We need a remote-driven tracked robot that sprays disinfectant. City cleaning crews and hospital estates want to treat streets, yards and corridors without sending people in. The operator stands well back and drives by video. The robot mists both sides as it goes, about a metre out, at 1.5 litres a minute or more, and the operator needs to be able to turn that down. It carries 43 kg of liquid and runs for 2 hours on a charge from the 48 V chargers our customers already own. Plan on 40 a year.

It has to pass a 900 mm doorway and ride in a small van, so keep it under 1,300 mm long and 1 m high, and under 200 kg dry for the loading ramp. With a full tank it should do at least 2.5 km/h, turn on the spot, take 20 degree ramps, and get up and down ordinary 150 mm kerbs. It lives in rain, grit and its own chlorine or peroxide mist, so IP54. Anyone standing next to it must be able to stop it. If it dies in a contaminated area, we must be able to tow it out, and a flat battery has to come out without stripping the spraying gear.

We cut, fold, weld, machine and paint in house. Our regular suppliers cover castings, forgings, plastic and rubber mouldings, extrusions, gears, springs, plating, tube work and circuit boards. Motors, pumps, radios and the like we buy from catalogues.

**Design reasoning**

## What the ramp, the kerb and the turn ask for

I size at the mass limit: 200 kg dry plus 43 kg of liquid is 243 kg, or 2,384 N.

- **Ramp:** 2,384 × sin 20° = 815 N, or 408 N a track.
- **Turning on the spot:** with 725 mm of track on the ground and a grip of 0.7, the scrubbing moment is 0.7 × 2,384 × 0.725 / 4 = 302 Nm. Over 630 mm between track centres that is 480 N a track.
- **Both at once:** 888 N a track, before rolling drag.
- **Kerb:** one front wheel can land first as the robot tips over the edge. I estimate 3.2 kN on it when creeping off 150 mm, more than the robot's weight.

## Fitting it between the tracks

Two 160 mm tracks, a 440 mm hull and a 15 mm gap on each side make 790 mm, which leaves 55 mm a side in the doorway. The lances stay inside the tracks' width.

| Choice | Taken | Set aside, and why |
|---|---|---|
| Motors | Lengthwise, with right-angle reducers | Crosswise, back to back: 2 × 245 mm of motor and brake against 428 mm inside the hull |
| Tank | On the deck | In the hull: at the hatch's 388 × 190 mm, 43 litres needs 583 mm of length. With 420 of battery and 435 of drives that is 1,438, in a 1,070 hull |
| Road wheels | Sprung trailing arms | Fixed axles: a stone under one wheel lifts the hull and takes the load alone |
| Hull | Welded aluminium | The same plates and bars in steel add about 60 kg to an estimated 183 kg, and break the 200 kg limit |
| Spray body | Folded steel sheet | Moulded plastic: the aerials' magnet bases would not hold on it |

The battery ends 15 mm behind the motors' brakes. The tank's centre is 503 mm up. Nose down on the ramp, a plumb line from it moves forward by 503 × tan 20° = 183 mm, and the front road wheels are 250 mm ahead.

The bow is cut back so that the tracks meet a kerb first. At 150 mm up, the track stands about 20 mm ahead of the hull.

## Driving the tracks

The sprocket has nine pockets for lugs at 60 mm pitch. At 100 rpm it lays 54 m a minute, or 3.2 km/h. The pull acts at 86 mm radius.

| Per track | Needed | Available |
|---|---|---|
| Torque, ramp and turn together | 888 N × 0.086 m = 76 Nm | 85 Nm rated, 170 peak |
| 15:1 reducer | 85 Nm, 170 peak | 130 Nm, 260 peak |
| Outer 6205 bearing | 5.5 kN | about 7.8 kN static |

The bearing load takes peak pull, 170 / 0.086 = 1,980 N, plus about 1,000 N of tension in the two runs. This acts 97.5 mm from the inner bearing, with 53 mm between bearings. A flanged housing outside the hull holds both, so track pull bypasses the reducer. The 25 mm shaft sees 2,980 N × 44.5 mm = 133 Nm at the outer bearing, or 86 MPa in bending.

At peak torque the star's key carries 170 / 0.0125 = 13.6 kN on 24 × 3 mm, or 189 MPa. That would leave 6061 little margin under reversing load, so the star is 7075.

## Twelve arms and a stop made of rubber

Each wheel rises about 23 mm and drops 6. Springs are 12 N/mm in the middle, 26 at the rear and 32 at the front, because track tension also pulls on the end wheels. A polyurethane buffer inside each spring bears after 5 degrees and alone ends the swing.

Spring and buffer stand in the arm plate's own plane, so the plate carries mainly the wheel's offset: 3,200 N × 74 mm = 237 Nm. This mostly twists its neck of 33 × 12 mm: 237,000 / (0.26 × 33 × 12²) = 192 MPa of shear, which counts as about 330 MPa in tension. S355 would take that, with little to spare, but not a drop off a high kerb at top speed: an estimated 4.3 kN on a front wheel makes it 330 × 4.3 / 3.2 = 443 MPa. So the plate is S690.

## Keeping the track on

The idler slides in a guide on the hull's side. A nut moves an M12 rod, which pushes the idler through a 20 N/mm spring for about 500 N in the track. A tube inside the spring, set 2 mm short, takes heavier pulls. The nut gives 30 mm of take-up, and 45 mm of slack-off for fitting a track.

## Mist, liquid and what touches it

Four nozzles at 0.5 l/min and 6 bar use the diaphragm pump's whole 2 l/min. Pulsing its enable input turns the flow down. The 10 × 6.5 mm hose is rated 12 bar, above the pump's 8 bar switch. It is polyurethane, which chlorine can attack: it must pass a soak in both disinfectants, or give way to polyethylene. Lances are 316 and the tank is HDPE. Pick-up hoses drop to the tank's floor, and a level switch stops the pump running dry.

## How 40 a year are made

At this volume I want flat blanks, bar and turned parts, with few moulds.

| Pieces | Material | Process, and what it asks |
|---|---|---|
| Belly, side plates, deck, rear plate | 5052-H32 | Laser; the belly is also folded, with 6 mm inside radii, and the gasket grooves in deck and rear plate are milled |
| Rear frame | 6061-T6 | Laser; tapped after welding |
| Hull bars and beams | 6061-T6 | Sawn; any threads are cut after welding, so that they line up |
| Arm plate; its boss, seat and wheel axle | S690; S355 | Laser; turning; welded with limited heat, bores reamed afterwards |
| Road wheels, idlers, rollers, rims, housings | 6061-T6 | Turned from billet in round forms |
| Sprocket star | 7075-T6 | Turned, milled, broached |
| Drive shaft, pivot sleeve | 420 stainless | Turned; the shaft's keyways milled and its seats ground |
| Idler axle; its foot | S355; 450 HB wear steel | Turned and milled; laser; welded with preheat |
| Tensioner guide, anchor | 6061-T6 | Milled from bar |
| Body sheets | DC01 | Laser and fold; corners welded, powder coated |
| Lid | 5052-H32 | Laser and fold |
| Tank straps, keepers, rebound stops | 304 | Laser, with folds in the straps; the stops are turned |
| Tank | HDPE | Rotomoulded; rounded corners, even wall |
| Lances, feet, adapters | 316 | Tube and turning, welded |
| Gaskets, pads | Foam | Cut from sheet |

Tracks, motors, reducers, bearings, bushes, buffers, battery, driver, pump, nozzles, camera and radio are bought.

## Leads, stopping and towing

The 48 V, 40 Ah pack feeds the motor driver through a 70 A fuse, isolator and contactor. Two stop buttons, on the rear plate and on the hull's front wall, are wired in series, and either cuts the supply to contactor coil, brakes and pump enable together. With the rear one alone, a person at the nose would have just the isolator's key. The front button stands 17 mm out of the wall, and the bow eyes reach 26 mm further, so that a flat wall meets them first. The brakes are spring-applied, so a dead robot would drag its tracks. A socket at the deck's front end takes 24 V from outside and opens only the brakes, for towing by the two bow eyes. Pump, level switch and camera plug into sealed sockets in the deck.

## Building it and getting back in

1. Weld, drill, tap and coat the hull.
2. Fit carrier axles, springs and arms, then gearmotors, shaft units, sprockets, road wheels, tensioners and carrier rollers.
3. Lay the tracks round the bare idler axles, fit the idlers and tension.
4. Fit shelf, battery, rear plate, front stop button and deck.
5. Fit radio, tray, tank, pump, shell, lances, hoses and lid.

The rear plate comes off with 12 screws, and battery and fuses are reached through its opening; two more screws free the battery's stop. The spray body lifts off whole after six screws and three plugs, once the three magnetic aerials are taken off it.

## Check against the brief

| Target | Verdict |
|---|---|
| 900 mm doorway | Met: 790 mm |
| Under 1,300 mm long | Met: 1,138; 1,168 with the tensioners fully out |
| Under 1 m high | Met: 787; about 850 with the camera tilted fully up |
| Under 200 kg dry | Estimated 183 kg, which leaves 17 kg; to be weighed |
| 43 kg of liquid | Not assured: the 43.6 litres drawn are enough for water, but only filled to the brim, and a wall 1 mm thicker takes away 0.8 litre. The tank must be made taller; the level switch stops the pump with about 5 litres left |
| 2 hours | 1,920 Wh / 700 W = 2.7 h; the mean power is to be tested |
| 2.5 km/h | Met: 3.2 km/h |
| 20 degree ramp, turn on the spot | Each alone is within the rated torque. Both together leave only 9 Nm a track for rolling drag, so a long turn on the ramp is to be tested, as is grip |
| 150 mm kerbs | At a creep: to be tested. At top speed: missed |
| 1.5 l/min, adjustable | Met: 2 l/min at 6 bar |
| Mist 1 m out | To be tested |
| Driven by video from well back | Camera and radio are there; the range is to be tested |
| IP54, chemical mist | To be tested |
| 48 V charging | 10 A socket in the rear plate; its match with the customers' chargers is to be tested |
| Anyone beside it can stop it | Met only at the ends: a stop button at each end, on the rear plate and on the hull's front wall. They sit 236 and 335 mm up and, from the right, 430 and 505 mm in past a moving track, so a button on each side of the spray body must be added |
| Towing when dead | Eyes and brake release are there; the pull is to be tested |
| Battery out with the spraying gear in place | Met: the 300 × 125 mm pack slides out through the rear opening of 388 × 190 mm |

Dropping off a high kerb at top speed puts an estimated 4.3 kN on a front wheel. The arm plates take it. Axle, pivot, welds and the buffer's travel are still to be worked out for that load, and until then operators must come down slowly.

Weak spots still open:

- A softer buffer is not allowed: at 25 degrees a wheel would hit the next arm's pivot.
- At rated forward pull with a full tank the slack run keeps only an estimated 135 N, so the tension setting matters. What is left at peak pull has to be worked out, and the idler spring's preload raised if the lugs could jump.
- The steel shell relies on its paint, so chips need touching up. Against chlorine mist it should get a zinc coat underneath, which the model doesn't have yet.

The model that follows has nothing yet from that work on axle, pivot, welds and buffer. It holds up the release: until it is done, a fast drop off a kerb can bend the robot out of service.

design.py (build123d, millimetres) builds the pieces and their assembly, and ends with product, the parts list, where each made piece names the folder of its shop programs. Part 1 of 3:

FILE: design.py
"""Tracked disinfection spraying robot: x to the right, y forward from the rear plate, z up from the ground."""

import math

from build123d import *


SIDES = (1, -1)  # right, left
CUT = Mode.SUBTRACT
CLEAR = {3: 3.4, 4: 4.5, 5: 5.5, 6: 6.6, 8: 9, 10: 11}  # clearance holes by thread
CLINCH = {4: (5.4, 7.9), 5: (6.4, 8.7)}  # shank and body of self-clinching nuts
G14, G14_PITCH = 13.16, 1.337  # pipe thread G1/4
lead = 0.5  # lead-in chamfer

# Hull
hull_half, hull_length, floor_z, deck_z = 220, 1070, 110, 385
side_t, belly_t, plate_t, belly_r = 6, 4, 4, 6
inner_half = hull_half - side_t
plate_h = 240
plate_z = deck_z - plate_h / 2
tail_y, bow = 45, [(965, floor_z), (1055, 200), (hull_length, 290)]  # start of the flat floor; the bow stays behind the tracks up to a step of 270
eye_d, eye_r = 20, 23  # towing and lashing eyes
seal_t, seal_gap, seal_w, seal_groove_w, seal_land = 3, 2, 5, 6, 5  # foam gaskets, free and squeezed; their grooves run this far outside the openings
dowel_d, dowel_l, dowel_out, deck_dowel_y, plate_dowel_z = 4, 12, 2.5, 530, 43  # ISO 2338
rail_w, rail_t, frame_t, edge_screw_in = 20, 10, 12, 6
rail_top = deck_z - plate_t
frame_y, frame_z = plate_t, 147
hatch_w, hatch_h, hatch_r = 2 * (inner_half - rail_w), 190, 10  # the opening behind the rear plate
wall_y = hull_length - belly_t
screw_x = 208
plate_screws = [(s * screw_x, z) for s in SIDES for z in (-86, 0, 86)] + [(x, s * 108) for s in SIDES for x in (-189, 0, 189)]
edge_screws = (-200, -65, 65, 200)
deck_screw_y, covered_screw_y, tray_screw_y = (95, 1020), (460, 600, 740), (235, 325, 890)  # the last two lie inside the body
frame_screws = [(x, frame_y + edge_screw_in) for x in edge_screws]
bow_screws = [(x, wall_y - edge_screw_in) for x in (-150, -50, 50, 150)]
deck_screws = frame_screws + bow_screws + [(s * screw_x, y) for s in SIDES for y in deck_screw_y + covered_screw_y]
tray_screws = [(s * screw_x, y) for s in SIDES for y in tray_screw_y]
deck_dowels, plate_dowels = [(s * screw_x, deck_dowel_y) for s in SIDES], [(s * screw_x, plate_dowel_z) for s in SIDES]
glands, deck_ties, plate_tie, tie_l = [(80, 90), (108, 90)], [(175, 35), (175, 67)], (183, 81), 20  # the posts inside take the leads' ties
deck_sockets = {"pump": (110, 262), "level": (140, 262), "camera": (170, 262)}  # inside the body
beam_t, beam_h, beam_z, beam_ends = 15, 60, 116, (115, 945)
floor_bar_w, floor_bar_t, floor_bar_y = 50, 10, (145, 545)
floor_bar_top = plate_z - hatch_h / 2

# Tracks and wheels
track_x, track_w, band_t, tread_h, cord_depth, links = 315, 160, 12, 10, 6, 41
groove_top, groove_root, chevron = 28, 18, 7
lug_w, lug_h, lug_base, lug_tip = 50, 20, 34, 16
road_d, idler_d, roller_d, sprocket_d = 110, 140, 100, 160  # the track's lugs pass clear of every hub
road_y = [125 + 145 * k for k in range(6)]
road_z = band_t + tread_h + road_d / 2
run_z = 313  # underside of the upper run
idler_y, idler_z = 67, run_z - idler_d / 2
sprocket_y, sprocket_z = 965, run_z - sprocket_d / 2
roller_y, roller_z = (385, 655), run_z - roller_d / 2
wheel_in, wheel_out, wheel_gap, wheel_rim = -52, 76, 28, 5  # faces and groove, from the track's middle
hub_half, hub_d, hub_bore = 36, 52, 34
wheel_bearing = (20, 42, 12, 27)  # 6004: bore, outside, width, inner ring
collar_d, hub_cap_l = 26, 34
axle_end = hub_half + 0.3  # the cap bottoms on the axle and leaves the bearings this end float

# Suspension, drawn as it rides
arm_x, arm_t, arm_w, arm_eye, arm_reach, pivot_z, arm_knee = 235, 12, 40, 25, 58, 134, (-26, -52)
arm_drop, arm_lift = -6, 20  # to the rebound stop, and to 2800 N on a middle wheel
pivot_bolt, pivot_hole, pivot_d, pivot_l, pivot_foot_d, pivot_foot_t = 12, 12.2, 20, 50, 40, 4
bush_d, bush_l, bush_flange_d, bush_flange, end_play = 23, 16.5, 30, 1.5, 0.1  # flanged wrapped bush, ISO 3547
boss_d, pivot_cord, pivot_cap_t, washer_12_t = 34, 2, 3, 2.5
boss_ends = (pivot_foot_t + end_play + bush_flange, pivot_l - end_play - bush_flange)
spigot_d, tab_w, tab_h, crook_r = 16, 6, 5, 6
seat_z, seat_d, seat_t, seat_h, seat_nose, seat_bore, seat_bore_l = 97, 38, 4, 40, 16, 14, 24
rebound_d, rebound_l, rebound_at, tail_l, tail_w = 20, 26, (20, 32), 42, 10
spring_x, spring_bore = arm_x + arm_t / 2, 27
spring_rail_w, spring_rail_z, spring_rail_ends = 40, 192, (105, 870)
spring_l = spring_rail_z - seat_z
# Wire, active coils and free length. The end springs also bear the track's pull round their wheels: 26, 12 and 32 N/mm.
arm_springs = {"rear": (5, 7.5, 106), "middle": (4, 7.5, 105), "front": (5.5, 8.5, 117)}
buffer_d, buffer_l, buffer_base = 22, 50, 4  # it bears from 5 degrees on, and is squeezed by a third at the end of the swing

# Tensioner: along y from the idler's axis, and outward from the hull's side
wear_t, guide_t, guide_wall, guide_bridge, guide_lip, guide_play = 1, 11, 12, 5, 5, 0.2
foot_ends, foot_w, foot_t, guide_rise = (-28, 70), 82, 6, 15  # the foot's middle lies above the axle
guide_depth = foot_t + 0.6  # under the lips: room for the foot as rolled and welded
take_up, slack_off, stroke, recoil = 30, 45, 20, 2  # by the nut, and by the spring
guide_pocket = (foot_ends[0] - take_up, foot_ends[1] + slack_off + recoil)
guide_ends, guide_h = (guide_pocket[0] - guide_bridge, guide_pocket[1] + guide_bridge), foot_w + 2 * guide_wall
guide_screws = [(y, s * (guide_h - guide_wall) / 2) for y in (-35, 5, 50, 105) for s in SIDES]
idler_boss_d, idler_boss_l, idler_flats, rod_d, rod_l, rod_out = 40, 38, 28, 12, 280, 27
idler_spring, idler_spring_bore, idler_spring_l = (4, 11, 127), 19, 90  # 20 N/mm and 720 N, for 500 N in the track
thrust_t, thrust_w, jam_nut_h, lock_nut_h, recoil_tube_d, recoil_tube_bore = 8, 28, 6, 14.4, 18, 12.2
thrust_y = idler_flats / 2 + idler_spring_l
anchor_y = thrust_y + thrust_t + jam_nut_h + slack_off
anchor_size, anchor_l, anchor_window, anchor_floor = 40, 60, (12, 29.5), 7
anchor_screws = [(y, s * 13) for y in (6, 37) for s in SIDES]

# Track drive
drive_bearing = (25, 52, 15, 33.6)  # 6205
shaft_d, shaft_collar_d, shaft_float = 25, 32, 0.5
shaft_slide, shaft_seat = shaft_d - 0.02, shaft_d + 0.01  # under the hubs, and k5 under the bearings
key_w, key_h, key_l, key_depth, hub_key_depth = 8, 7, 32, 4, 3.3  # DIN 6885 A
pilot_d, pilot_l, flange_d, flange_t, housing_d, housing_l, bolt_circle = 70, 10, 112, 10, 68, 68, 94
ring_t, reducer_w, reducer_size, reducer_nose, ratio = 20, 92, 120, 130, 15
reducer_x = inner_half - ring_t - reducer_w / 2
motor_size, motor_l, brake_l, motor_flange_t, motor_pilot, motor_shaft, motor_bolt = 110, 185, 60, 12, 95, 19, 46  # 110 frame
star_t, star_hub_d, star_hub_l, star_pockets, rim_circle, rim_web, rim_boss_d, rim_face = 30, 74, 40, 9, 94, 8, 112, 62
star_d, star_corner, star_flank = sprocket_d, 5.5, 28
outer_seat = housing_l - 10  # outer face of the outer bearing, from the hull's side
shaft_ends = (reducer_x - reducer_w / 2 - track_x - shaft_float, star_hub_l / 2 - 1)
seat_ends = (hull_half - pilot_l - track_x - 2, hull_half + outer_seat - track_x)
key_places = (reducer_x - track_x, -1)
shaft_cap_t = 5

# Electrics in the hull
battery_size, battery_y = (300, 420, 125), 365
battery_tray_t, shelf_t, shelf_half, shelf_foot = 2, 3, 155, 190
battery_z = floor_bar_top + battery_tray_t
shelf_screw_at, stop_screw_at = (176, 19), (75, -8)  # from the middle of a floor bar
shelf_feet = [(s * shelf_screw_at[0], y + shelf_screw_at[1]) for s in SIDES for y in floor_bar_y]
stop_screws = [(s * stop_screw_at[0], floor_bar_y[0] + stop_screw_at[1]) for s in SIDES]
battery_rear, battery_stop_size, battery_stop_t, battery_stop_l = battery_y - battery_size[1] / 2, 30, 3, 200
pad_t, pad_gap, pad_y = 10, 7, 150
shelf_z = battery_z + battery_size[2] + pad_gap + shelf_t
unit_at = {"driver": (0, 470), "contactor": (-55, 315), "converter": (55, 315), "fuse": (95, 172), "fuse block": (-55, 180)}
unit_size = {"driver": (160, 130, 32), "contactor": (60, 48, 40), "converter": (70, 74, 32), "fuse": (66, 30, 14), "fuse block": (60, 48, 40)}
unit_feet = {name: [(s * 42, 0) for s in SIDES] for name in unit_at} | {"driver": [(s * 88, t * 45) for s in SIDES for t in SIDES]}
shelf_screws = [(unit_at[name][0] + x, unit_at[name][1] + y) for name, feet in unit_feet.items() for x, y in feet]
isolator_at, isolator_depth, isolator_studs, vent_at, release_at = (0, 1020), 38, 11, (70, 1020), (-70, 1020)  # under the body's nose
front_stop_at = (-110, 335)  # x and z on the hull's front wall; the towing eyes reach further out than the button

# Switch panel, from the middle of the rear plate
stop_at, start_at, meter_at, socket_at = (-35, -29), (24, -22), (21, 12), (-35, 11)
meter_size, stop_stroke, plate_corner, plate_edge, socket_flange_t = (58, 25), 4, 3, 1, 2.5
socket_screws = [(s * 10.5, t * 10.5) for s in SIDES for t in SIDES]
board_rise, board_size, board_t, spacer_l = -2, (124, 100), 1.6, 55
board_holes = [(x, s * 43) for s in SIDES for x in (-54, 0, 54)]
board_sockets = {"supply": (-38, -30), "stop": (-20, -30), "pump": (-2, -30), "coil": (16, -30), "right brake": (32, -30), "left brake": (48, -30), "level": (40, 32), "driver": (16, 32), "radio": (-26, 32), "release": (54, -3), "front stop": (54, 14)}

# Body, along y from its middle and up from the deck
body_y, body_half, skin_t, skin_r = 560, 252, 1.5, 1.5
body_end = [(430, 0), (510, 177), (510, 229), (414, 266)]
lid_half, lid_t, ledge_z, ledge_w = 411, 2, 264, 15
lid_z = deck_z + ledge_z + seal_gap
tray_t, tray_lip, tray_half, tray_lip_half = 1.5, 22, 424, 320
shell_play = 0.5  # each side of the tray and the cross rails
inside_half = body_half - skin_t - shell_play
grip_l, grip_drop, grip_out, grip_gap = 120, 22, 22, 3  # the lid's lip, beside the left side
skirt_screws = [(y, 13) for y in (-285, -95, 95, 285)]
cross_y, cross_h = 390, 85
cross_screws = [(s * 374, z) for s in SIDES for z in (191, 241)]
fitting_y = (245, 795)
hinge_axis, hinge_l, leaf_t, lid_swing = (body_half + 4, lid_z + lid_t + 4), 60, 2, 105
rivet_x, rivet_drop, hinge_rivets, bolt_rivets, keeper_rivets = 228, 24, 20, 16, 9
bolt_d, bolt_rise, bolt_throw = 8, 8, 12
stiffener_y, stiffener_size, stiffener_l = (fitting_y[0], sum(fitting_y) / 2, fitting_y[1]), 20, 466
hinge_rail_size, hinge_rail_wall, hinge_rail_r, hinge_rail_l = 15, 1.5, 2, 720
facet_slope = math.atan2(body_end[3][1] - body_end[2][1], body_end[2][0] - body_end[3][0])

# Camera and radio
post_y, post_d, post_foot, tilt_h, lug_t, grommet_at = 920, 42, 20, 34, 10, (0, 868)
pan_pin_d, pan_pin_l, pan_pin_r, pan_swing, wave_t = 4, 10, 13, 75, 0.5
clip_h, lid_clip_x, side_clip_y, side_clip_z = 7, (110, 180), (700, 380), 605  # clips of the camera's cable
camera_size, camera_rise = (86, 150, 78), 18
radio_size, radio_y, holder_t, holder_h = (104, 50, 95), 43, 2, 75
holder_screws, radio_screw_h = [(s * 30, 39) for s in SIDES], 50
puck_at, dome_at, stub_at = (102, 90), (163, 88), (3, 132)

# Tank and plumbing
tank_size, tank_y, tank_wall, tank_r, tank_rib_y = (430, 500, 220), 600, 4, 12, (-55, 55)
tank_pad_t, tank_pad_gap, tank_play = 10, 7, 1.5
tank_z = deck_z + tray_t + tank_pad_gap
strap_y, strap_w, strap_t, strap_sink, strap_foot, strap_screw_x = (-130, 130), 30, 2, 5, 238, 227
filler_d, port_z, boss_l, boss_hole = 100, 422, 14, 20
outlet_x, level_x, drain_x = -170, 70, 130
pickup_d, pickup_bore, barb_d, barb_l, stud_l = 11, 8, 8.3, 12, 10
pickup_drop = port_z - tank_z - tank_wall - pickup_d / 2
hose_d, hose_bore, hose_r, socket_l, fitting_l = 10, 6.5, 30, 14, 26
pump_y, pump_half, tee_x, side_hose_x = 190, 35, 110, 227
pump_feet = [(s * 42, y) for s in SIDES for y in (50, 110)]

# Lances
rear_lance, front_lance, drain_at = (277, 510), (900, 494), (950, port_z)
lance_d, lance_wall, lance_rise, lance_r, lance_legs, front_tube_l = 12, 2, 35, 30, (20, 62), 48
washer_d, washer_t = 30, 3  # ISO 7089 M16
doubler_d, doubler_t = 90, 3
foot_flange, foot_shank, tube_seat, adapter_l, nozzle_l = 6, 16, 4, 12, 38


def outline(points, plane=Plane.XY, radius=0):
    """A sketch of a polygon, its corners rounded if a radius is given."""
    with BuildSketch(plane) as sketch:
        Polygon(*points, align=None)
        if radius:
            fillet(sketch.vertices(), radius)
    return sketch.sketch


def half_section(*points):
    """A sketch to revolve about Z, from (diameter, z) or (diameter, z, chamfer)."""
    with BuildSketch(Plane.XZ) as sketch:
        Polygon(*[(p[0] / 2, p[1]) for p in points], align=None)
        for d, z, size in [p for p in points if len(p) == 3]:
            chamfer(sketch.vertices().sort_by_distance((d / 2, z, 0))[0], size)
    return sketch.sketch


def folded(points, t, r, plane):
    """The section of a folded sheet: one face follows the points, and the metal lies to their left."""
    face = [Vector(*p) for p in points]
    left = [Vector(a.Y - b.Y, b.X - a.X).normalized() for a, b in zip(face, face[1:])]
    pairs = list(zip(left[:1] + left, left + left[-1:]))
    back = [p + (m + n) * (t / (1 + m.dot(n))) for p, (m, n) in zip(face, pairs)]
    with BuildSketch(plane) as sketch:
        Polygon(*[(p.X, p.Y) for p in face + back[::-1]], align=None)
        for a, b, (m, n) in list(zip(face, back, pairs))[1:-1]:
            inside, outside = (b, a) if m.cross(n).Z > 0 else (a, b)
            fillet(sketch.vertices().sort_by_distance(inside)[0], r)
            fillet(sketch.vertices().sort_by_distance(outside)[0], r + t)
    return sketch.sketch


def block(x, y, z, mode=Mode.ADD):
    """A box between two values on each axis."""
    with Locations([(sum(x) / 2, sum(y) / 2, sum(z) / 2)]):
        Box(abs(x[1] - x[0]), abs(y[1] - y[0]), abs(z[1] - z[0]), mode=mode)


def pegs(starts, way, d, length, mode=Mode.ADD):
    """Cylinders, or holes, that run from each start along a way."""
    with Locations([Plane(start, z_dir=way).location for start in starts]):
        Cylinder(d / 2, length, align=(Align.CENTER, Align.CENTER, Align.MIN), mode=mode)


def holes(points, d):
    """Through holes along Z."""
    with Locations(list(points)):
        Hole(d / 2)


def hexagon(flats, z0, z1, mode=Mode.ADD):
    with BuildSketch(Plane.XY.offset(z0)) as sketch:
        RegularPolygon(flats / 2, 6, major_radius=False)
    extrude(sketch.sketch, z1 - z0, mode=mode)


def on_circle(d, count, first=0):
    return [(d / 2 * math.cos(a), d / 2 * math.sin(a)) for a in (math.radians(first + 360 * k / count) for k in range(count))]


def across(s, x, y, z):
    """A place on side s, with Z pointing outward and X forward."""
    return Plane((s * x, y, z), x_dir=(0, 1, 0), z_dir=(s, 0, 0)).location


def upright(s, x, t, y=0, z=0):
    """The place of a flat plate of thickness t whose inner face lies at x on side s."""
    return Plane.YZ.offset(x if s > 0 else -x - t).location * Pos(y, z)


def facing(at, way, x_dir=None):
    return Plane(at, x_dir=x_dir, z_dir=way).location


X, Y, Z = Vector(1, 0, 0), Vector(0, 1, 0), Vector(0, 0, 1)


# ---------------------------------------------------------------- hull

pivot_places = [(y + arm_reach, pivot_z) for y in road_y]
rebound_places = [(y + rebound_at[0], z + rebound_at[1]) for y, z in pivot_places]


def make_side_plate():
    eye = (hull_length + eye_d, rail_top - eye_r)
    with BuildPart() as part:
        with BuildSketch():
            add(outline([(plate_t, rail_top), (plate_t, floor_z + tail_y - plate_t), (tail_y, floor_z), *bow, (hull_length, rail_top)], radius=2))
            SlotCenterPoint((hull_length, eye[1]), eye, 2 * eye_r)
        extrude(amount=side_t)
        holes([eye], eye_d)
        holes([(sprocket_y, sprocket_z)], pilot_d + 0.2)
        holes([(sprocket_y + y, sprocket_z + z) for y, z in on_circle(bolt_circle, 4, 45)], CLEAR[8])
        holes(pivot_places, pivot_hole)
        holes(rebound_places, CLEAR[8])
        holes([(y, roller_z) for y in roller_y], spigot_d + 0.2)
        holes([(idler_y + y, idler_z + guide_rise + z) for y, z in guide_screws], CLEAR[6])
        holes([(idler_y + anchor_y + y, idler_z + z) for y, z in anchor_screws], CLEAR[6])
    return part.part


def make_belly():
    """Tail slope, floor, bow and front wall in one fold"""
    start = frame_z - floor_z - belly_t * math.sqrt(0.5)
    with BuildPart() as part:
        extrude(folded([(tail_y - start, start), (tail_y, 0), *[(y, z - floor_z) for y, z in bow], (hull_length, rail_top - floor_z)], belly_t, belly_r, Plane.YZ), inner_half, both=True)
        pegs([(front_stop_at[0], hull_length, front_stop_at[1] - floor_z)], -Y, 22.3, belly_t, CUT)
    return part.part


def make_rear_frame():
    """Z points to the rear, and the origin lies behind the middle of the rear plate"""
    top, bottom = rail_top - plate_z, frame_z - plate_z
    with BuildPart() as part:
        block((-inner_half, inner_half), (bottom, top), (-frame_t, 0))
        with BuildSketch():
            RectangleRounded(hatch_w, hatch_h, hatch_r)
        extrude(amount=-frame_t, mode=CUT)
        holes(plate_screws, 6)
        holes(plate_dowels, dowel_d)
        pegs([(x, top, -edge_screw_in) for x in edge_screws], -Y, 6, 16, CUT)
    return part.part


def make_deck_rail():
    """Lies along Y, with X from its welded edge"""
    with BuildPart() as part:
        block((-rail_w, 0), (frame_y + frame_t, wall_y), (-rail_t / 2, rail_t / 2))
        holes([(screw_x - inner_half, y) for y in deck_screw_y + covered_screw_y + tray_screw_y], 6)
        holes([(screw_x - inner_half, deck_dowel_y)], dowel_d)
    return part.part


def make_front_bar():
    with BuildPart() as part:
        Box(2 * (inner_half - rail_w), rail_w, rail_t)
        holes([(x, rail_w / 2 - edge_screw_in) for x, _ in bow_screws], 6)
    return part.part


def make_rear_bar():
    """Widens the rear frame's top, so that the deck's gasket runs inside the screws"""
    with BuildPart() as part:
        Box(2 * (inner_half - rail_w), rail_t, rail_t)
    return part.part


def make_axle_beam():
    """Backs the side plate at the arms' pivots, and takes the threads of the rebound screws"""
    with BuildPart() as part:
        block(beam_ends, (beam_z, beam_z + beam_h), (0, beam_t))
        holes(pivot_places, pivot_hole)
        holes(rebound_places, 8)
    return part.part


def make_spring_rail():
    with BuildPart() as part:
        block((0, spring_rail_w), spring_rail_ends, (-rail_t / 2, rail_t / 2))
        holes([(spring_x - hull_half, y) for y in road_y], 6)
    return part.part


def make_floor_bar():
    with BuildPart() as part:
        Box(2 * (inner_half - beam_t), floor_bar_w, floor_bar_t)
        holes([(s * x, y) for s in SIDES for x, y in (shelf_screw_at, stop_screw_at)], 6)
    return part.part


# The gaskets' middle lines: centre, width, length and corner radius
deck_opening = (frame_y + frame_t + rail_t, wall_y - rail_w)
deck_seal = ((0, sum(deck_opening) / 2), hatch_w + 2 * seal_land, deck_opening[1] - deck_opening[0] + 2 * seal_land, 2 * seal_land)
plate_seal = ((0, 0), hatch_w + 2 * seal_land, hatch_h + 2 * seal_land, hatch_r + seal_land)


def seal_band(line, width):
    """A sketch of a gasket, or of its groove."""
    centre, w, l, r = line
    with BuildSketch() as sketch:
        with Locations(centre):
            RectangleRounded(w + width, l + width, r + width / 2)
            RectangleRounded(w - width, l - width, r - width / 2, mode=CUT)
    return sketch.sketch


deck_threads = [*glands, *deck_sockets.values(), vent_at, release_at]  # M16 x 1.5


def deck_blank():
    with BuildPart() as part:
        extrude(outline([(-hull_half, plate_t), (hull_half, plate_t), (hull_half, hull_length), (-hull_half, hull_length)], radius=2), plate_t, dir=Z)
        holes(deck_screws + tray_screws, CLEAR[6])
        holes(deck_dowels, dowel_d + 0.3)
        holes(deck_threads, 16)
        holes(deck_ties, CLEAR[3])
        holes([isolator_at], 22.3)
        holes([(x, radio_y + y) for x, y in holder_screws], CLINCH[5][0])
    return part.part


def make_deck():
    """It is screwed down metal on metal; the groove sets the gasket's squeeze."""
    blank = deck_blank()
    with BuildPart() as part:
        add(blank)
        extrude(seal_band(deck_seal, seal_groove_w), seal_gap, mode=CUT)
    return part.part


def make_deck_gasket():
    with BuildPart() as part:
        extrude(seal_band(deck_seal, seal_w), seal_t)
    return part.part


panel_holes = [(x, y + board_rise) for x, y in board_holes] + [plate_tie]
panel_threads = [(socket_at[0] + x, socket_at[1] + y) for x, y in socket_screws]


def rear_plate_blank():
    with BuildPart() as part:
        with BuildSketch():
            RectangleRounded(2 * hull_half, plate_h, plate_corner)
            with Locations(meter_at):
                Rectangle(meter_size[0] + 0.6, meter_size[1] + 0.6, mode=CUT)
        extrude(amount=-plate_t)
        holes(plate_screws, CLEAR[6])
        holes(panel_holes, CLEAR[3])
        holes(panel_threads, 3)
        holes([stop_at], 22.3)  # IEC 60947-5-1 mounting hole
        holes([start_at, socket_at], 16.2)
    return part.part


def make_rear_plate():
    """Z points to the rear. It is the hatch for battery and fuses."""
    blank = rear_plate_blank()
    with BuildPart() as part:
        add(blank)
        chamfer(part.faces().sort_by(Axis.Z)[-1].outer_wire().edges(), plate_edge)
        extrude(Pos(0, 0, -plate_t) * seal_band(plate_seal, seal_groove_w), seal_gap, mode=CUT)
        pegs([(*at, -plate_t) for at in plate_dowels], Z, dowel_d + 0.3, dowel_out + 0.3, CUT)
    return part.part


def make_rear_gasket():
    with BuildPart() as part:
        extrude(seal_band(plate_seal, seal_w), seal_t)
    return part.part


def make_battery_tray():
    """Open to the rear, where the battery slides in"""
    rear, front = floor_bar_y[0] - floor_bar_w / 2 - battery_y, battery_size[1] / 2 + battery_tray_t + 0.3
    with BuildPart() as part:
        extrude(folded([(rear, 0), (front, 0), (front, 25)], battery_tray_t, 2, Plane.YZ), shelf_foot, both=True)
        holes([(x, y - battery_y) for x, y in shelf_feet + stop_screws], CLEAR[6])
    return part.part


def make_battery_stop():
    """Stock angle behind the battery, along Z from its heel"""
    size, t = battery_stop_size, battery_stop_t
    with BuildPart() as part:
        extrude(outline([(0, 0), (size, 0), (size, t), (t, t), (t, size), (0, size)]), battery_stop_l / 2, both=True)
        pegs([(battery_rear - y, 0, x) for x, y in stop_screws], Y, CLEAR[6], t, CUT)
    return part.part


def make_shelf():
    """Bridges the battery, holds it down and carries the power electrics"""
    under = shelf_z - shelf_t - battery_z
    inside = shelf_half - shelf_t
    with BuildPart() as part:
        extrude(folded([(-shelf_foot, 0), (-inside, 0), (-inside, under), (inside, under), (inside, 0), (shelf_foot, 0)], shelf_t, shelf_t, Plane.XZ), battery_size[1] / 2 - 2, both=True)
        holes([(x, y - battery_y) for x, y in shelf_feet], CLEAR[6])
        holes([(x, y - battery_y) for x, y in shelf_screws], CLINCH[4][0])
    return part.part


def make_battery_pad():
    with BuildPart() as part:
        extrude(outline([(-75, -12), (75, -12), (75, 12), (-75, 12)], radius=3), pad_t, dir=Z)
    return part.part


# ---------------------------------------------------------------- running gear

def twin_wheel(d):
    """Two dished treads that straddle the track's lugs, with a 6004 seat behind each."""
    _, outside, width, _ = wheel_bearing
    dish, floor, seat = d - 2 * wheel_rim, hub_half - width, outside - 0.02  # N7
    with BuildPart() as part:
        revolve(half_section(
            (d, wheel_in, 1), (d, -wheel_gap, 1), (hub_d, -wheel_gap), (hub_d, wheel_gap), (d, wheel_gap, 1), (d, wheel_out, 1),
            (dish, wheel_out, lead), (dish, hub_half, 2), (seat, hub_half, lead), (seat, floor), (hub_bore, floor),
            (hub_bore, -floor), (seat, -floor), (seat, -hub_half, lead), (dish, -hub_half, 2), (dish, wheel_in, lead)), Axis.Z)
    return part.part


def make_road_wheel():
    return twin_wheel(road_d)


def make_idler():
    return twin_wheel(idler_d)


def make_carrier_roller():
    return twin_wheel(roller_d)


def journal():
    """Collar and 6004 seats, the same on every axle; the inner rings stand still and slide on, with anti-corrosion paste."""
    seat = wheel_bearing[0] - 0.02
    return [(collar_d, -hub_half, lead), (seat, -hub_half), (seat, axle_end, 1), (0, axle_end)]


def make_wheel_axle():
    root = arm_x + arm_t - track_x
    with BuildPart() as part:
        revolve(half_section((0, root - arm_t), (spigot_d, root - arm_t, 1), (spigot_d, root), (collar_d, root), *journal()), Axis.Z)
        pegs([(0, 0, axle_end)], -Z, 8, 20, CUT)
    return part.part


def make_carrier_axle():
    root = hull_half - track_x
    with BuildPart() as part:
        revolve(half_section((0, root - side_t + 1), (spigot_d, root - side_t + 1, lead), (spigot_d, root), (collar_d + 8, root), (collar_d + 8, root + 12), (collar_d, root + 16), *journal()), Axis.Z)
        pegs([(0, 0, axle_end)], -Z, 8, 20, CUT)
        pegs([(0, 0, root - side_t + 1)], Z, 8, 20, CUT)
    return part.part


def make_idler_axle():
    """Welded into its foot. The spring bears on one flat, and the tension rod passes through"""
    root = hull_half + wear_t + foot_t - track_x
    sole, top = root - foot_t / 2, root + idler_boss_l
    with BuildPart() as part:
        revolve(half_section((0, sole), (idler_flats - 2, sole, lead), (idler_flats - 2, root), (idler_boss_d, root), (idler_boss_d, top, 1), (collar_d, top), *journal()), Axis.Z)
        for s in SIDES:
            block((s * idler_flats / 2, s * idler_boss_d), (-idler_boss_d, idler_boss_d), (sole, top), CUT)
        pegs([(0, 0, axle_end)], -Z, 8, 20, CUT)
        pegs([(-idler_flats / 2, 0, hull_half + rod_out - track_x)], X, rod_d + 1, idler_flats, CUT)
    return part.part


def make_idler_foot():
    """Origin on the idler's axis; it slides in grease under the guide's lips"""
    with BuildPart() as part:
        with BuildSketch():
            with Locations((sum(foot_ends) / 2, guide_rise)):
                RectangleRounded(foot_ends[1] - foot_ends[0], foot_w, 7)
        extrude(amount=foot_t)
        holes([(0, 0)], idler_flats - 1.8)
    return part.part


def make_hub_cap():
    with BuildPart() as part:
        revolve(half_section((CLEAR[8], 0), (collar_d, 0, lead), (collar_d, hub_cap_l, 3), (CLEAR[8], hub_cap_l)), Axis.Z)
    return part.part


def make_arm_plate():
    """Origin on the pivot. A tab centres the spring's seat, and the tail, turned up and away from the track, meets the rebound stop"""
    axle, knee, pad = Vector(-arm_reach, road_z - pivot_z), Vector(*arm_knee), seat_z - seat_t - pivot_z
    tail_angle = math.degrees(math.atan2(rebound_at[1], rebound_at[0]) - math.asin(rebound_d / 2 / math.hypot(*rebound_at))) + arm_drop
    tail = outline([(0, 0), (0, -arm_eye + 2), (tail_l, -tail_w), (tail_l, 0)], radius=3)
    with BuildPart() as part:
        with BuildSketch():
            SlotCenterPoint((axle + knee) / 2, axle, arm_w)
            SlotCenterPoint(knee / 2, knee, arm_w)
            Circle(arm_eye)
            with Locations((axle.X, pad)):
                RectangleRounded(seat_d + 2 * crook_r, arm_w, crook_r, align=(Align.CENTER, Align.MIN), mode=CUT)
                Rectangle(tab_w, 2 * tab_h)
            add(tail, rotation=tail_angle)
        extrude(amount=arm_t)
        holes([(0, 0)], boss_d + 0.2)
        holes([axle], spigot_d + 0.2)
    return part.part


def make_spring_seat():
    """Welded on the arm. It centres the spring, and its nose meets the buffer"""
    with BuildPart() as part:
        revolve(half_section(
            (seat_bore, -seat_t), (seat_d, -seat_t), (seat_d, 0, lead), (spring_bore - 1, 0), (spring_bore - 1, 6), (seat_nose, seat_h, 2),
            (0, seat_h), (0, seat_bore_l - seat_t), (seat_bore, seat_bore_l - seat_t)), Axis.Z)
    return part.part


def make_arm_boss():
    """An O-ring round each bush's flange seals on its end faces"""
    start, end = boss_ends
    with BuildPart() as part:
        revolve(half_section((bush_d, start, lead), (boss_d + 2, start), (boss_d + 2, arm_x - hull_half), (boss_d, arm_x - hull_half), (boss_d, end), (bush_d, end, lead)), Axis.Z)
    return part.part


def make_arm_bush():
    """Origin under its flange, as pressed in"""
    bore = pivot_d + 0.04
    with BuildPart() as part:
        revolve(half_section((bore, -bush_flange, lead), (bush_flange_d, -bush_flange), (bush_flange_d, 0), (bush_d, 0), (bush_d, bush_l - bush_flange, lead), (bore, bush_l - bush_flange)), Axis.Z)
    return part.part


def make_pivot_sleeve():
    """The arm's journal. A bolt through the hull clamps it on its wide foot, which takes the wheel's moment and thrust"""
    journal_d = pivot_d - 0.02
    with BuildPart() as part:
        revolve(half_section((pivot_hole, 0), (pivot_foot_d, 0, lead), (pivot_foot_d, pivot_foot_t, lead), (journal_d, pivot_foot_t), (journal_d, pivot_l, lead), (pivot_hole, pivot_l)), Axis.Z)
    return part.part


def make_rebound_stop():
    with BuildPart() as part:
        revolve(half_section((CLEAR[8], 0), (rebound_d, 0), (rebound_d, rebound_l, lead), (CLEAR[8], rebound_l)), Axis.Z)
    return part.part


def coil_spring(bore, wire, length):
    with BuildPart() as part:
        pegs([(0, 0, 0)], Z, bore + 2 * wire, length)
        holes([(0, 0)], bore)
    return part.part


def make_rear_spring():
    return coil_spring(spring_bore, arm_springs["rear"][0], spring_l)


def make_middle_spring():
    return coil_spring(spring_bore, arm_springs["middle"][0], spring_l)


def make_front_spring():
    return coil_spring(spring_bore, arm_springs["front"][0], spring_l)


def make_idler_spring():
    return coil_spring(idler_spring_bore, idler_spring[0], idler_spring_l)


def guide_shape(ends, width, corner):
    with BuildSketch() as sketch:
        with Locations((sum(ends) / 2, 0)):
            RectangleRounded(ends[1] - ends[0], width, corner)
    return sketch.sketch


guide_rim = (guide_ends, guide_h, 6)
guide_recess = (guide_pocket, foot_w + 2 * guide_play, 7)
guide_window = (guide_pocket, foot_w - 2 * guide_lip, 7)


def make_tensioner_guide():
    """A frame whose lips hold the idler's foot; it stays inboard of the track."""
    with BuildPart() as part:
        extrude(guide_shape(*guide_rim), guide_t)
        extrude(guide_shape(*guide_window), guide_t, mode=CUT)
        extrude(guide_shape(*guide_recess), guide_depth, mode=CUT)
        holes(guide_screws, 6)
    return part.part


def make_wear_plate():
    """Keeps the idler's foot off the hull"""
    with BuildPart() as part:
        extrude(guide_shape(*guide_rim), wear_t)
        holes(guide_screws, CLEAR[6])
    return part.part


def make_thrust_plate():
    """Locked on the tension rod, it backs the spring; its tail, along +Y, rides over the spring rail and keeps the rod from turning"""
    half, tail = thrust_w / 2, idler_z - spring_rail_z - rail_t - 0.5
    with BuildPart() as part:
        extrude(outline([(-half, -half), (half, -half), (half, tail), (-half, tail)], radius=2), thrust_t, dir=Z)
        holes([(0, 0)], rod_d)
    return part.part


def make_recoil_tube():
    """Bonded on the rod, it guides the idler's spring and takes the track's pull beyond the spring's force"""
    with BuildPart() as part:
        pegs([(0, 0, 0)], Z, recoil_tube_d, idler_spring_l - recoil)
        holes([(0, 0)], recoil_tube_bore)
    return part.part


def make_anchor():
    """Origin at its rear face, on the hull's side. The tension nut turns in its window"""
    half = anchor_size / 2
    with BuildPart() as part:
        block((0, anchor_l), (-half, half), (0, anchor_size))
        block(anchor_window, (-half, half), (anchor_floor, anchor_size), CUT)
        pegs([(0, 0, rod_out)], X, rod_d + 0.5, anchor_l, CUT)
        pegs([(*at, 0) for at in anchor_screws], Z, 6, 18, CUT)
    return part.part


def track_loop(grow):
    """The run round sprocket, idler and the end road wheels, grown from the wheels' treads."""
    wheels = [(Vector(sprocket_y, sprocket_z), sprocket_d / 2 + grow), (Vector(idler_y, idler_z), idler_d / 2 + grow), (Vector(road_y[0], road_z), road_d / 2 + grow), (Vector(road_y[-1], road_z), road_d / 2 + grow)]
    spans = list(zip(wheels, wheels[1:] + wheels[:1]))
    normals = [(b - a).normalized().rotate(Axis.Z, -math.degrees(math.acos((r - q) / (b - a).length))) for (a, r), (b, q) in spans]
    with BuildLine() as run:
        for k, ((a, r), (b, q)) in enumerate(spans):
            ThreePointArc(a + normals[k - 1] * r, a + (normals[k - 1] + normals[k]).normalized() * r, a + normals[k] * r)
            Line(a + normals[k] * r, b + normals[k] * q)
    return Wire(run.edges())


def track_stations(phase):
    """Places one pitch apart along the cords, X along the run and Y outward, counted from the sprocket's nose."""
    cord = track_loop(cord_depth)
    first = cord.param_at_point((sprocket_y + sprocket_d / 2 + cord_depth, sprocket_z))
    shares = [(first + (k + phase) / links) % 1 for k in range(links)]
    way = -1 if cord.tangent_at(first).Y > 0 else 1
    return [Plane(cord.position_at(u), x_dir=cord.tangent_at(u) * way, z_dir=Z).location for u in shares]


def make_track():
    top, root = band_t + tread_h - cord_depth, band_t - cord_depth
    flare = (groove_top - groove_root) / 2
    groove = outline([(-groove_root / 2, root), (groove_root / 2, root), (groove_root / 2 + 1.5 * flare, root + 1.5 * tread_h), (-groove_root / 2 - 1.5 * flare, root + 1.5 * tread_h)])
    with BuildPart() as cutter:
        for s in SIDES:
            extrude(groove, track_w / 2 + 2, dir=(-math.sin(math.radians(chevron)), 0, s))
    with BuildPart() as lug:
        extrude(outline([(-lug_base / 2, 2 - cord_depth), (-lug_base / 2, -cord_depth), (-lug_tip / 2, -cord_depth - lug_h), (lug_tip / 2, -cord_depth - lug_h), (lug_base / 2, -cord_depth), (lug_base / 2, 2 - cord_depth)]), lug_w / 2, both=True)
    with BuildPart() as part:
        extrude(Face(track_loop(top + cord_depth)), track_w / 2, both=True)
        chamfer(part.faces().filter_by(Axis.Z).edges(), 6)
        extrude(Face(track_loop(0)), track_w, both=True, mode=CUT)
        with Locations([place * Pos(5, 0) for place in track_stations(0.5)]):
            add(cutter.part, mode=CUT)
        with Locations(track_stations(0)):
            add(lug.part)
    return part.part


# ---------------------------------------------------------------- track drive

def make_bearing_housing():
    """Origin on the hull's side. Two 6205 seats, and a 32 x 52 x 7 seal in the outer one."""
    seat, width = drive_bearing[1] - 0.02, drive_bearing[2]  # M7
    with BuildPart() as part:
        revolve(half_section(
            (seat, -pilot_l, lead), (pilot_d - 0.05, -pilot_l, 1), (pilot_d - 0.05, 0), (flange_d, 0, lead), (flange_d, flange_t, 1), (housing_d, flange_t), (housing_d, housing_l, 1),
            (seat, housing_l, 1), (seat, outer_seat - width), (44, outer_seat - width), (44, width - pilot_l), (seat, width - pilot_l)), Axis.Z)
        holes(on_circle(bolt_circle, 4, 45), CLEAR[8])
    return part.part


def make_drive_shaft():
    """Origin in the middle of the track."""
    start, collar = seat_ends
    with BuildPart() as part:
        revolve(half_section(
            (0, shaft_ends[0]), (shaft_slide, shaft_ends[0], 1), (shaft_slide, start), (shaft_seat, start + 1), (shaft_seat, collar), (shaft_collar_d, collar),
            (shaft_collar_d, -star_hub_l / 2, 1), (shaft_slide, -star_hub_l / 2), (shaft_slide, shaft_ends[1], 1), (0, shaft_ends[1])), Axis.Z)
        with BuildSketch(Plane.YZ.offset(shaft_d / 2 - key_depth)):
            with Locations([(0, z) for z in key_places]):
                SlotOverall(key_l, key_w, rotation=90)
        extrude(amount=key_h, mode=CUT)
        pegs([(0, 0, shaft_ends[0])], Z, 8, 20, CUT)
        pegs([(0, 0, shaft_ends[1])], -Z, 8, 20, CUT)
    return part.part


def make_shaft_sleeve():
    length = hull_half - pilot_l - inner_half + ring_t
    with BuildPart() as part:
        revolve(half_section((shaft_d + 0.2, 0), (shaft_collar_d, 0, lead), (shaft_collar_d, length, lead), (shaft_d + 0.2, length, lead)), Axis.Z)
    return part.part


def make_shaft_cap():
    with BuildPart() as part:
        revolve(half_section((CLEAR[8], 0), (34, 0), (34, shaft_cap_t, 1), (CLEAR[8], shaft_cap_t)), Axis.Z)
    return part.part


def make_reducer_ring():
    """Centres the reducer's pilot on the bearing housing's."""
    with BuildPart() as part:
        revolve(half_section((pilot_d, 0, lead), (flange_d, 0, lead), (flange_d, ring_t, lead), (pilot_d, ring_t, lead)), Axis.Z)
        holes(on_circle(bolt_circle, 4, 45), CLEAR[8])
    return part.part


def star_pocket():
    """The corners of the pocket that takes one lug, on the X axis, run out past the star's rim."""
    root, mouth, slope = sprocket_d / 2 - lug_h - 1, sprocket_d / 2 + 10, math.tan(math.radians(star_flank))
    half = lug_tip / 2 + 3
    return [(mouth, -half - slope * (mouth - root)), (mouth, half + slope * (mouth - root)), (root, half), (root, -half)]


def make_sprocket_star():
    hub = star_hub_d - 0.05
    with BuildPart() as part:
        revolve(half_section(
            (shaft_d, -star_hub_l / 2, lead), (hub, -star_hub_l / 2, lead), (hub, -star_t / 2), (star_d, -star_t / 2, 1), (star_d, star_t / 2, 1),
            (hub, star_t / 2), (hub, star_hub_l / 2, lead), (shaft_d, star_hub_l / 2, lead)), Axis.Z)
        pocket = outline(star_pocket(), radius=star_corner)
        with BuildSketch():
            with PolarLocations(0, star_pockets):
                add(pocket)
        extrude(amount=star_t, both=True, mode=CUT)
        block((0, shaft_d / 2 + hub_key_depth), (-key_w / 2, key_w / 2), (-star_hub_l, star_hub_l), CUT)
        holes(on_circle(rim_circle, 6, 30), 6)
    return part.part


def make_sprocket_rim():
    """Carries the band beside the lugs, and the inner one shrouds the shaft's seal; origin in the middle of the track."""
    dish, web, face = sprocket_d - 2 * wheel_rim, wheel_gap + rim_web, rim_face
    with BuildPart() as part:
        revolve(half_section(
            (star_hub_d, star_t / 2, lead), (rim_boss_d, star_t / 2, lead), (rim_boss_d, wheel_gap), (sprocket_d, wheel_gap, 1), (sprocket_d, face, 1),
            (dish, face, lead), (dish, web, 2), (star_hub_d, web, lead)), Axis.Z)
        holes(on_circle(rim_circle, 3, 90), CLEAR[6])
    return part.part


def make_reducer():
    """Output along Z, input along -X."""
    half, face = reducer_size / 2, -reducer_nose
    with BuildPart() as part:
        Box(reducer_size, reducer_size, reducer_w)
        fillet(part.edges().filter_by(Axis.Z), 12)
        pegs([(0, 0, -reducer_w / 2)], Z, pilot_d - 0.05, reducer_w + 3)
        pegs([(-half, 0, 0)], -X, 88, reducer_nose - half)
        block((face, face + 14), (-motor_size / 2, motor_size / 2), (-motor_size / 2, motor_size / 2))
        holes([(0, 0)], 40.1)
        Cylinder(48, 24, mode=CUT)
        pegs([(0, 0, reducer_w / 2)], Z, 50, 3, CUT)
        pegs([(face, 0, 0)], X, 30.1, reducer_nose - 30, CUT)
        pegs([(-100.05, 0, 0)], X, 60.2, 20.1, CUT)
        pegs([(face, 0, 0)], X, motor_pilot, 5, CUT)
        pegs([(x, y, reducer_w / 2) for x, y in on_circle(bolt_circle, 4, 45)], -Z, 8, 18, CUT)
        pegs([(face, s * motor_bolt, t * motor_bolt) for s in SIDES for t in SIDES], X, 8, 14, CUT)
    return part.part


def make_reducer_output():
    with BuildPart() as part:
        Cylinder(20, reducer_w)
        Cylinder(45, 23.8)
        holes([(0, 0)], shaft_d)
        block((0, shaft_d / 2 + hub_key_depth), (-key_w / 2, key_w / 2), (-reducer_w, reducer_w), CUT)
    return part.part


def make_reducer_input():
    with BuildPart() as part:
        pegs([(6 - reducer_nose, 0, 0)], X, 30, reducer_nose - 6 - 49)
        pegs([(-49, 0, 0)], X, 23, 3.8)
        pegs([(-100, 0, 0)], X, 60, 20)
        pegs([(6 - reducer_nose, 0, 0)], X, motor_shaft, 34, CUT)
        block((6 - reducer_nose, 40 - reducer_nose), (0, motor_shaft / 2 + 2.8), (-3, 3), CUT)
    return part.part


def make_motor():
    """Shaft along +Z from the flange, leads on top (+Y); brake and encoder in the rear cover."""
    with BuildPart() as part:
        block((-motor_size / 2, motor_size / 2), (-motor_size / 2, motor_size / 2), (-motor_l, -motor_flange_t))
        chamfer(part.edges().filter_by(Axis.Z), 32)
        with BuildSketch():
            RectangleRounded(motor_size, motor_size, 6)
        extrude(amount=-motor_flange_t)
        pegs([(0, 0, 0)], Z, motor_pilot - 0.05, 4)
        pegs([(0, 0, -motor_l)], -Z, 100, brake_l)
        block((-24, 24), (motor_size / 2, motor_size / 2 + 22), (10 - motor_l, 55 - motor_l))
        pegs([(0, 0, 4)], -Z, motor_shaft + 0.1, motor_l + 44, CUT)
        pegs([(0, 0, -30)], -Z, 61, 130, CUT)
        holes([(s * motor_bolt, t * motor_bolt) for s in SIDES for t in SIDES], CLEAR[8])
    return part.part


def make_motor_rotor():
    with BuildPart() as part:
        pegs([(0, 0, 40)], -Z, motor_shaft, motor_l + 78)
        pegs([(0, 0, -30.1)], -Z, 60, 129.8)
        block((-3, 3), (0, motor_shaft / 2 + 2.5), (10, 38))
    return part.part


def make_key():
    with BuildPart() as part:
        with BuildSketch(Plane.YZ):
            SlotOverall(key_l, key_w, rotation=90)
        extrude(amount=key_h)
    return part.part


# ---------------------------------------------------------------- body

lance_holes = [(y - body_y, z - deck_z) for y, z in (rear_lance, front_lance)]


def body_side(s, more):
    """Origin on its outer face, at the body's middle and the deck; a ledge along its top carries the lid."""
    knee = ledge_z - 8
    end = body_end + [(body_end[-1][0], knee)]
    with BuildPart() as part:
        extrude(outline(end + [(-y, z) for y, z in end[::-1]], Plane.YZ), skin_t, dir=-X * s)
        ledge = [(0, knee), (0, ledge_z), (-s * ledge_w, ledge_z)]
        extrude(folded(ledge[::s], skin_t, skin_r, Plane.XZ), lid_half, both=True)
        for points, d in [(skirt_screws + cross_screws, CLEAR[5]), (lance_holes, 16.2), *more]:
            pegs([(0, y, z) for y, z in points], -X * s, d, skin_t, CUT)
    return part.part


def side_rivets(spread):
    return [(y - body_y + t * spread, ledge_z - rivet_drop) for y in fitting_y for t in SIDES]


def make_right_side():
    return body_side(1, [(side_rivets(hinge_rivets), 4.1), ([(drain_at[0] - body_y, drain_at[1] - deck_z)], 16.2)])


def make_left_side():
    return body_side(-1, [(side_rivets(keeper_rivets), 4.1)])


def make_hinge_rail():
    """Square tube under the ledge; it takes the open lid's moment off the side's skin"""
    with BuildPart() as part:
        with BuildSketch():
            RectangleRounded(hinge_rail_size, hinge_rail_size, hinge_rail_r)
            offset(amount=-hinge_rail_wall, mode=CUT)
        extrude(amount=hinge_rail_l / 2, both=True)
    return part.part


def make_body_end():
    foot = Vector(*body_end[0]) + (Vector(*body_end[1]) - Vector(*body_end[0])).normalized() * 0.1
    with BuildPart() as part:
        extrude(folded([(foot.X, foot.Y)] + body_end[1:], skin_t, skin_r, Plane.YZ), body_half - skin_t, both=True)
    return part.part


def make_cross_rail():
    """Ties the sides and carries the lid's end; origin on top, at its web."""
    half = inside_half
    with BuildPart() as part:
        extrude(folded([(skin_t, -cross_h), (skin_t, -skin_t), (body_end[-1][0] - cross_y + 1, -skin_t)], skin_t, skin_r, Plane.YZ), body_half - ledge_w - 0.5, both=True)
        extrude(folded([(half, -28), (half, skin_t), (-half, skin_t), (-half, -28)], skin_t, skin_r, Plane.XY.offset(-cross_h)), cross_h - 10, dir=Z)
        pegs([(-half, y - cross_y, z - ledge_z) for y, z in cross_screws if y > 0], X, CLINCH[5][0], 2 * half, CUT)
    return part.part


def make_body_tray():
    """Floor of the body; its lips take the sides' screws, and end well short of the shell's welded corners."""
    half = inside_half
    with BuildPart() as part:
        extrude(folded([(-half, tray_lip), (-half, 0), (half, 0), (half, tray_lip)], tray_t, skin_r, Plane.XZ), tray_lip_half, both=True)
        block((tray_t + skin_r - half, half - tray_t - skin_r), (-tray_half, tray_half), (0, tray_t))
        pegs([(-half, y, z) for y, z in skirt_screws], X, CLINCH[5][0], 2 * half, CUT)
        holes([(x, y - body_y) for x, y in tray_screws], CLEAR[6])
        holes([(s * screw_x, y - body_y) for s in SIDES for y in covered_screw_y], 13)
        holes([(x, y - body_y) for x, y in deck_sockets.values()], 25)
        holes([(x, pump_y + y - body_y) for x, y in pump_feet], 5)
        holes([(s * strap_screw_x, tank_y + y - body_y) for s in SIDES for y in strap_y], CLINCH[5][0])
    return part.part


lid_rivets = [(s * rivet_x, y + t * spread) for s, spread in ((1, hinge_rivets), (-1, bolt_rivets)) for y in fitting_y for t in SIDES]


def make_lid():
    """A lip between the bolts, folded down and out, gives the fingers their hold."""
    wall = -body_half - grip_gap
    with BuildPart() as part:
        with BuildSketch():
            RectangleRounded(2 * body_half - 4, 2 * lid_half, 2)
            with BuildLine() as sweep_of_pin:
                CenterArc((0, post_y - body_y), pan_pin_r, 90 - pan_swing, 2 * pan_swing)
            SlotArc(sweep_of_pin.line.edge(), pan_pin_d + 0.3, mode=CUT)
        extrude(amount=lid_t)
        grip = folded([(wall - grip_out, -grip_drop), (wall, -grip_drop), (wall, 0), (ledge_w - body_half, 0)], lid_t, lid_t, Plane.XZ.offset(body_y - sum(fitting_y) / 2))
        extrude(grip, grip_l / 2, both=True)
        fillet(part.edges().filter_by(Axis.Z).group_by(Axis.X)[0], 8)
        holes([(x, y - body_y) for x, y in lid_rivets], 4.1)
        holes([(0, post_y - body_y)], 8.2)
        holes([(grommet_at[0], grommet_at[1] - body_y)], 12)
    return part.part


def make_lid_stiffener():
    with BuildPart() as part:
        extrude(outline([(0, 0), (stiffener_size, 0), (stiffener_size, 2), (2, 2), (2, stiffener_size), (0, stiffener_size)]), stiffener_l / 2, both=True)
    return part.part


def make_lid_seal():
    with BuildPart() as part:
        with BuildSketch():
            Rectangle(2 * (body_half - 4), 2 * (lid_half - 3))
            Rectangle(2 * (body_half - ledge_w + 1), 2 * (cross_y + 5), mode=CUT)
        extrude(amount=seal_t)
    return part.part


def make_keeper():
    """Origin on the bolt's axis."""
    drop = rivet_drop + seal_gap + lid_t + bolt_rise
    with BuildPart() as part:
        with BuildSketch():
            add(outline([(-18, -drop - 9), (18, -drop - 9), (18, 10), (-18, 10)], radius=4))
            SlotOverall(bolt_d + 5, bolt_d + 0.6, mode=CUT)
        extrude(amount=leaf_t)
        holes([(t * keeper_rivets, -drop) for t in SIDES], 4.1)
    return part.part


def make_hinge():
    """The fixed leaf with its pin and stop; the pin lies along Y."""
    drop = hinge_axis[1] - (deck_z + ledge_z - rivet_drop)
    with BuildPart() as part:
        block((-4, leaf_t - 4), (-hinge_l / 2, hinge_l / 2), (-drop - 7, -8))
        for t in SIDES:
            block((-3.6, 2), (t * 10.2, t * hinge_l / 2), (-9, -3))
            pegs([(0, t * 10.2, 0)], Y * t, 10, hinge_l / 2 - 10.2)
            with Locations(Rot(0, lid_swing, 0)):
                block((-11, 0), (t * 10.2, t * hinge_l / 2), (leaf_t - 4, 3))
        pegs([(0, -hinge_l / 2, 0)], Y, 5, hinge_l)
        pegs([(-4, t * hinge_rivets, -drop) for t in SIDES], X, 4.1, leaf_t, CUT)
    return part.part


def make_hinge_leaf():
    reach = hinge_axis[0] - rivet_x
    with BuildPart() as part:
        block((-reach - 6, -5.4), (-hinge_l / 2, hinge_l / 2), (-4, leaf_t - 4))
        block((-6, 0), (-10, 10), (-4, leaf_t - 4))
        pegs([(0, -10, 0)], Y, 10, 20)
        pegs([(0, -10, 0)], Y, 5, 20, CUT)
        holes([(-reach, t * hinge_rivets) for t in SIDES], 4.1)
    return part.part

def make_bolt_case():
    """Origin between its rivets, on the lid; the bolt shoots toward -X."""
    with BuildPart() as part:
        block((-22, 16), (-9, 9), (0, 15))
        fillet(part.edges().filter_by(Axis.X).group_by(Axis.Z)[-1], 5)
        block((-22, 16), (-22, 22), (0, leaf_t))
        pegs([(-22, 0, bolt_rise)], X, bolt_d + 0.2, 38, CUT)
        block((-12.5, bolt_throw - 7.5), (-2.6, 2.6), (bolt_rise, 15), CUT)
        holes([(0, t * bolt_rivets) for t in SIDES], 4.1)
    return part.part


def make_bolt():
    with BuildPart() as part:
        pegs([(-34, 0, bolt_rise)], X, bolt_d, 58)
        chamfer(part.edges().filter_by(GeomType.CIRCLE), 1)
        pegs([(-10, 0, bolt_rise)], Z, 5, 9)
        pegs([(-10, 0, bolt_rise + 8)], Z, 9, 4)
    return part.part


def make_camera_post():
    """Clamped to the lid from below; the camera's lug is clamped to the cheek on top."""
    with BuildPart() as part:
        revolve(half_section((0, 0), (post_d, 0, lead), (post_d, tilt_h + 8, 6), (0, tilt_h + 8)), Axis.Z)
        block((-lug_t / 2, post_d), (-post_d, post_d), (post_foot, tilt_h + 8), CUT)
        pegs([(0, 0, 0)], Z, 8, 13, CUT)
        pegs([(0, pan_pin_r, 0)], Z, pan_pin_d, pan_pin_l - lid_t - 1, CUT)
        pegs([(-lug_t / 2, 0, tilt_h)], -X, 6, post_d / 2, CUT)
    return part.part


def make_camera():
    """Origin on the tilt axis; it looks along +Y from under its sun shield."""
    w, l, h = camera_size
    middle, rear = camera_rise + h / 2, -55
    with BuildPart() as part:
        for y, shrink, r in ((rear, 22, 16), (rear + 6, 8, 22), (rear + 18, 0, 25), (rear + l, 0, 25)):
            with BuildSketch(Plane((0, y, middle), x_dir=X, z_dir=-Y)):
                RectangleRounded(w - shrink, h - shrink, r)
        loft(ruled=True)
        with BuildSketch(Plane((0, rear + 35, middle + 1), x_dir=X, z_dir=-Y)):
            RectangleRounded(w + 8, h + 6, 26)
            with Locations((0, -h / 2)):
                Rectangle(w + 10, h + 8, mode=CUT)
        extrude(amount=-l)
        with BuildSketch(Plane((0, rear + l - 2, middle), x_dir=X, z_dir=-Y)):
            RectangleRounded(w - 10, h - 10, 20)
        extrude(amount=-3, mode=CUT)
        with BuildSketch(Plane((0, rear + l, middle + 1), x_dir=X, z_dir=-Y)):
            RectangleRounded(w + 3, h + 1, 24)
        extrude(amount=-40, mode=CUT)
        block((-lug_t / 2, lug_t / 2), (-11, 11), (0, camera_rise + 1))
        pegs([(-lug_t / 2, 0, 0)], X, 22, lug_t)
        pegs([(-lug_t / 2, 0, 0)], X, 6.2, lug_t, CUT)
        pegs([(-14, rear + 2, middle)], -Y, 12, 10)
    return part.part


def make_camera_window():
    w, _, h = camera_size
    with BuildPart() as part:
        with BuildSketch(Plane.XZ):
            RectangleRounded(w - 10, h - 10, 20)
        extrude(amount=-2)
        pegs([(0, 0, 0)], Y, 30, 5)
    return part.part


def make_radio_holder():
    half, depth = radio_size[0] / 2 + holder_t, radio_size[1] / 2
    with BuildPart() as part:
        extrude(folded([(-half, holder_h), (-half, 0), (half, 0), (half, holder_h)], holder_t, holder_t, Plane.XZ), depth - 3, both=True)
        block((-half, holder_t - half), (-depth - holder_t - 2, 0), (8, holder_h))
        block((10 - half, half - 10), (0, holder_screws[0][1] + 10), (0, holder_t))
        extrude(folded([(half - 24, -depth - holder_t - 2), (half, -depth - holder_t - 2), (half, 0)], holder_t, holder_t, Plane.XY.offset(8)), holder_h - 8, dir=Z)
        holes(holder_screws, CLEAR[5])
        pegs([(-half, 0, radio_screw_h)], X, CLEAR[5], 2 * half, CUT)
    return part.part


radio_ports = {"stub": (-30, 70), "puck": (-8, 45), "dome": (8, 45), "camera": (34, 62), "board": (34, 40)}


def make_radio():
    w, l, h = radio_size
    with BuildPart() as part:
        with BuildSketch(Plane.XZ):
            with Locations((0, h / 2)):
                RectangleRounded(w, h, 16)
        extrude(amount=l / 2, both=True)
        fillet(part.faces().filter_by(Axis.Y).edges(), 6)
        with BuildSketch(Plane.XZ.offset(l / 2)):
            with Locations((0, h / 2)):
                RectangleRounded(w - 24, h - 24, 8)
                Rectangle(w - 40, 4, mode=CUT)
        extrude(amount=-1.5, mode=CUT)
        pegs([(x, l / 2, z) for x, z in radio_ports.values()], Y, 9, 6)
        for s in SIDES:
            pegs([(s * w / 2, 0, radio_screw_h - holder_t)], -X * s, 5, 10, CUT)
    return part.part


def make_puck():
    with BuildPart() as part:
        with BuildSketch():
            RectangleRounded(44, 48, 12)
        extrude(amount=16, taper=6)
        fillet(part.faces().sort_by(Axis.Z)[-1].edges(), 5)
    return part.part


def make_dome_base():
    with BuildPart() as part:
        pegs([(0, 0, 0)], Z, 50, 11)
    return part.part


def make_dome():
    with BuildPart() as part:
        pegs([(0, 0, 0)], Z, 48, 8)
        fillet(part.faces().sort_by(Axis.Z)[-1].edges(), 6)
    return part.part


def make_stub_aerial():
    with BuildPart() as part:
        revolve(half_section((0, 0), (14, 0), (14, 3), (8, 6), (7, 20, 1), (0, 20)), Axis.Z)
    return part.part


# ---------------------------------------------------------------- tank, plumbing and lances

tank_ports = [(outlet_x, -1), (level_x, -1), (drain_x, 1)]  # x, and the end of the tank


def tank_form(inset):
    """The tank's outside, or its inside one wall in. Grooves across its top take the straps, and two stiffen its floor"""
    w, l, h = tank_size
    run = 2 * strap_sink
    with BuildPart() as part:
        block((inset - w / 2, w / 2 - inset), (inset - l / 2, l / 2 - inset), (inset, h - inset))
        fillet(part.edges(), tank_r - inset)
        half = strap_w / 2 + tank_play + inset * math.tan(math.atan2(strap_sink, run) / 2)
        for y, floor, up in [(y, h - strap_sink - inset, 1) for y in strap_y] + [(y, strap_sink + inset, -1) for y in tank_rib_y]:
            lip = floor + up * 2 * strap_sink
            extrude(outline([(y - half, floor), (y + half, floor), (y + half + 2 * run, lip), (y - half - 2 * run, lip)], Plane.YZ), w, both=True, mode=CUT)
    return part.part


def make_tank():
    outside, inside = tank_form(0), tank_form(tank_wall)
    with BuildPart() as part:
        add(outside)
        add(inside, mode=CUT)
        pegs([(0, 0, tank_size[2])], -Z, filler_d + 8, 2 * tank_wall, CUT)
        for x, end in tank_ports:
            pegs([(x, end * tank_size[1] / 2, port_z - tank_z)], -Y * end, boss_hole, 2 * tank_wall, CUT)
    return part.part


def make_tank_boss():
    """Spin-welded into the tank and tapped G1/4"""
    with BuildPart() as part:
        revolve(half_section((G14, -tank_wall), (boss_hole - 0.1, -tank_wall, lead), (boss_hole - 0.1, 0), (30, 0), (30, boss_l, 1), (G14, boss_l)), Axis.Z)
    return part.part


def make_filler_neck():
    with BuildPart() as part:
        revolve(half_section((filler_d, -tank_wall), (filler_d + 7.8, -tank_wall), (filler_d + 7.8, 0), (filler_d + 30, 0), (filler_d + 30, 4), (filler_d + 10, 4), (filler_d + 10, 22), (filler_d, 22)), Axis.Z)
    return part.part


def make_filler_cap():
    with BuildPart() as part:
        revolve(half_section((filler_d + 10, 7), (filler_d + 22, 7), (filler_d + 22, 26, 2), (0, 26), (0, 22), (filler_d + 10, 22)), Axis.Z)
        with PolarLocations(filler_d / 2 + 13, 12):
            Cylinder(4, 60, mode=CUT)
        holes([(0, 0)], 2)
    return part.part
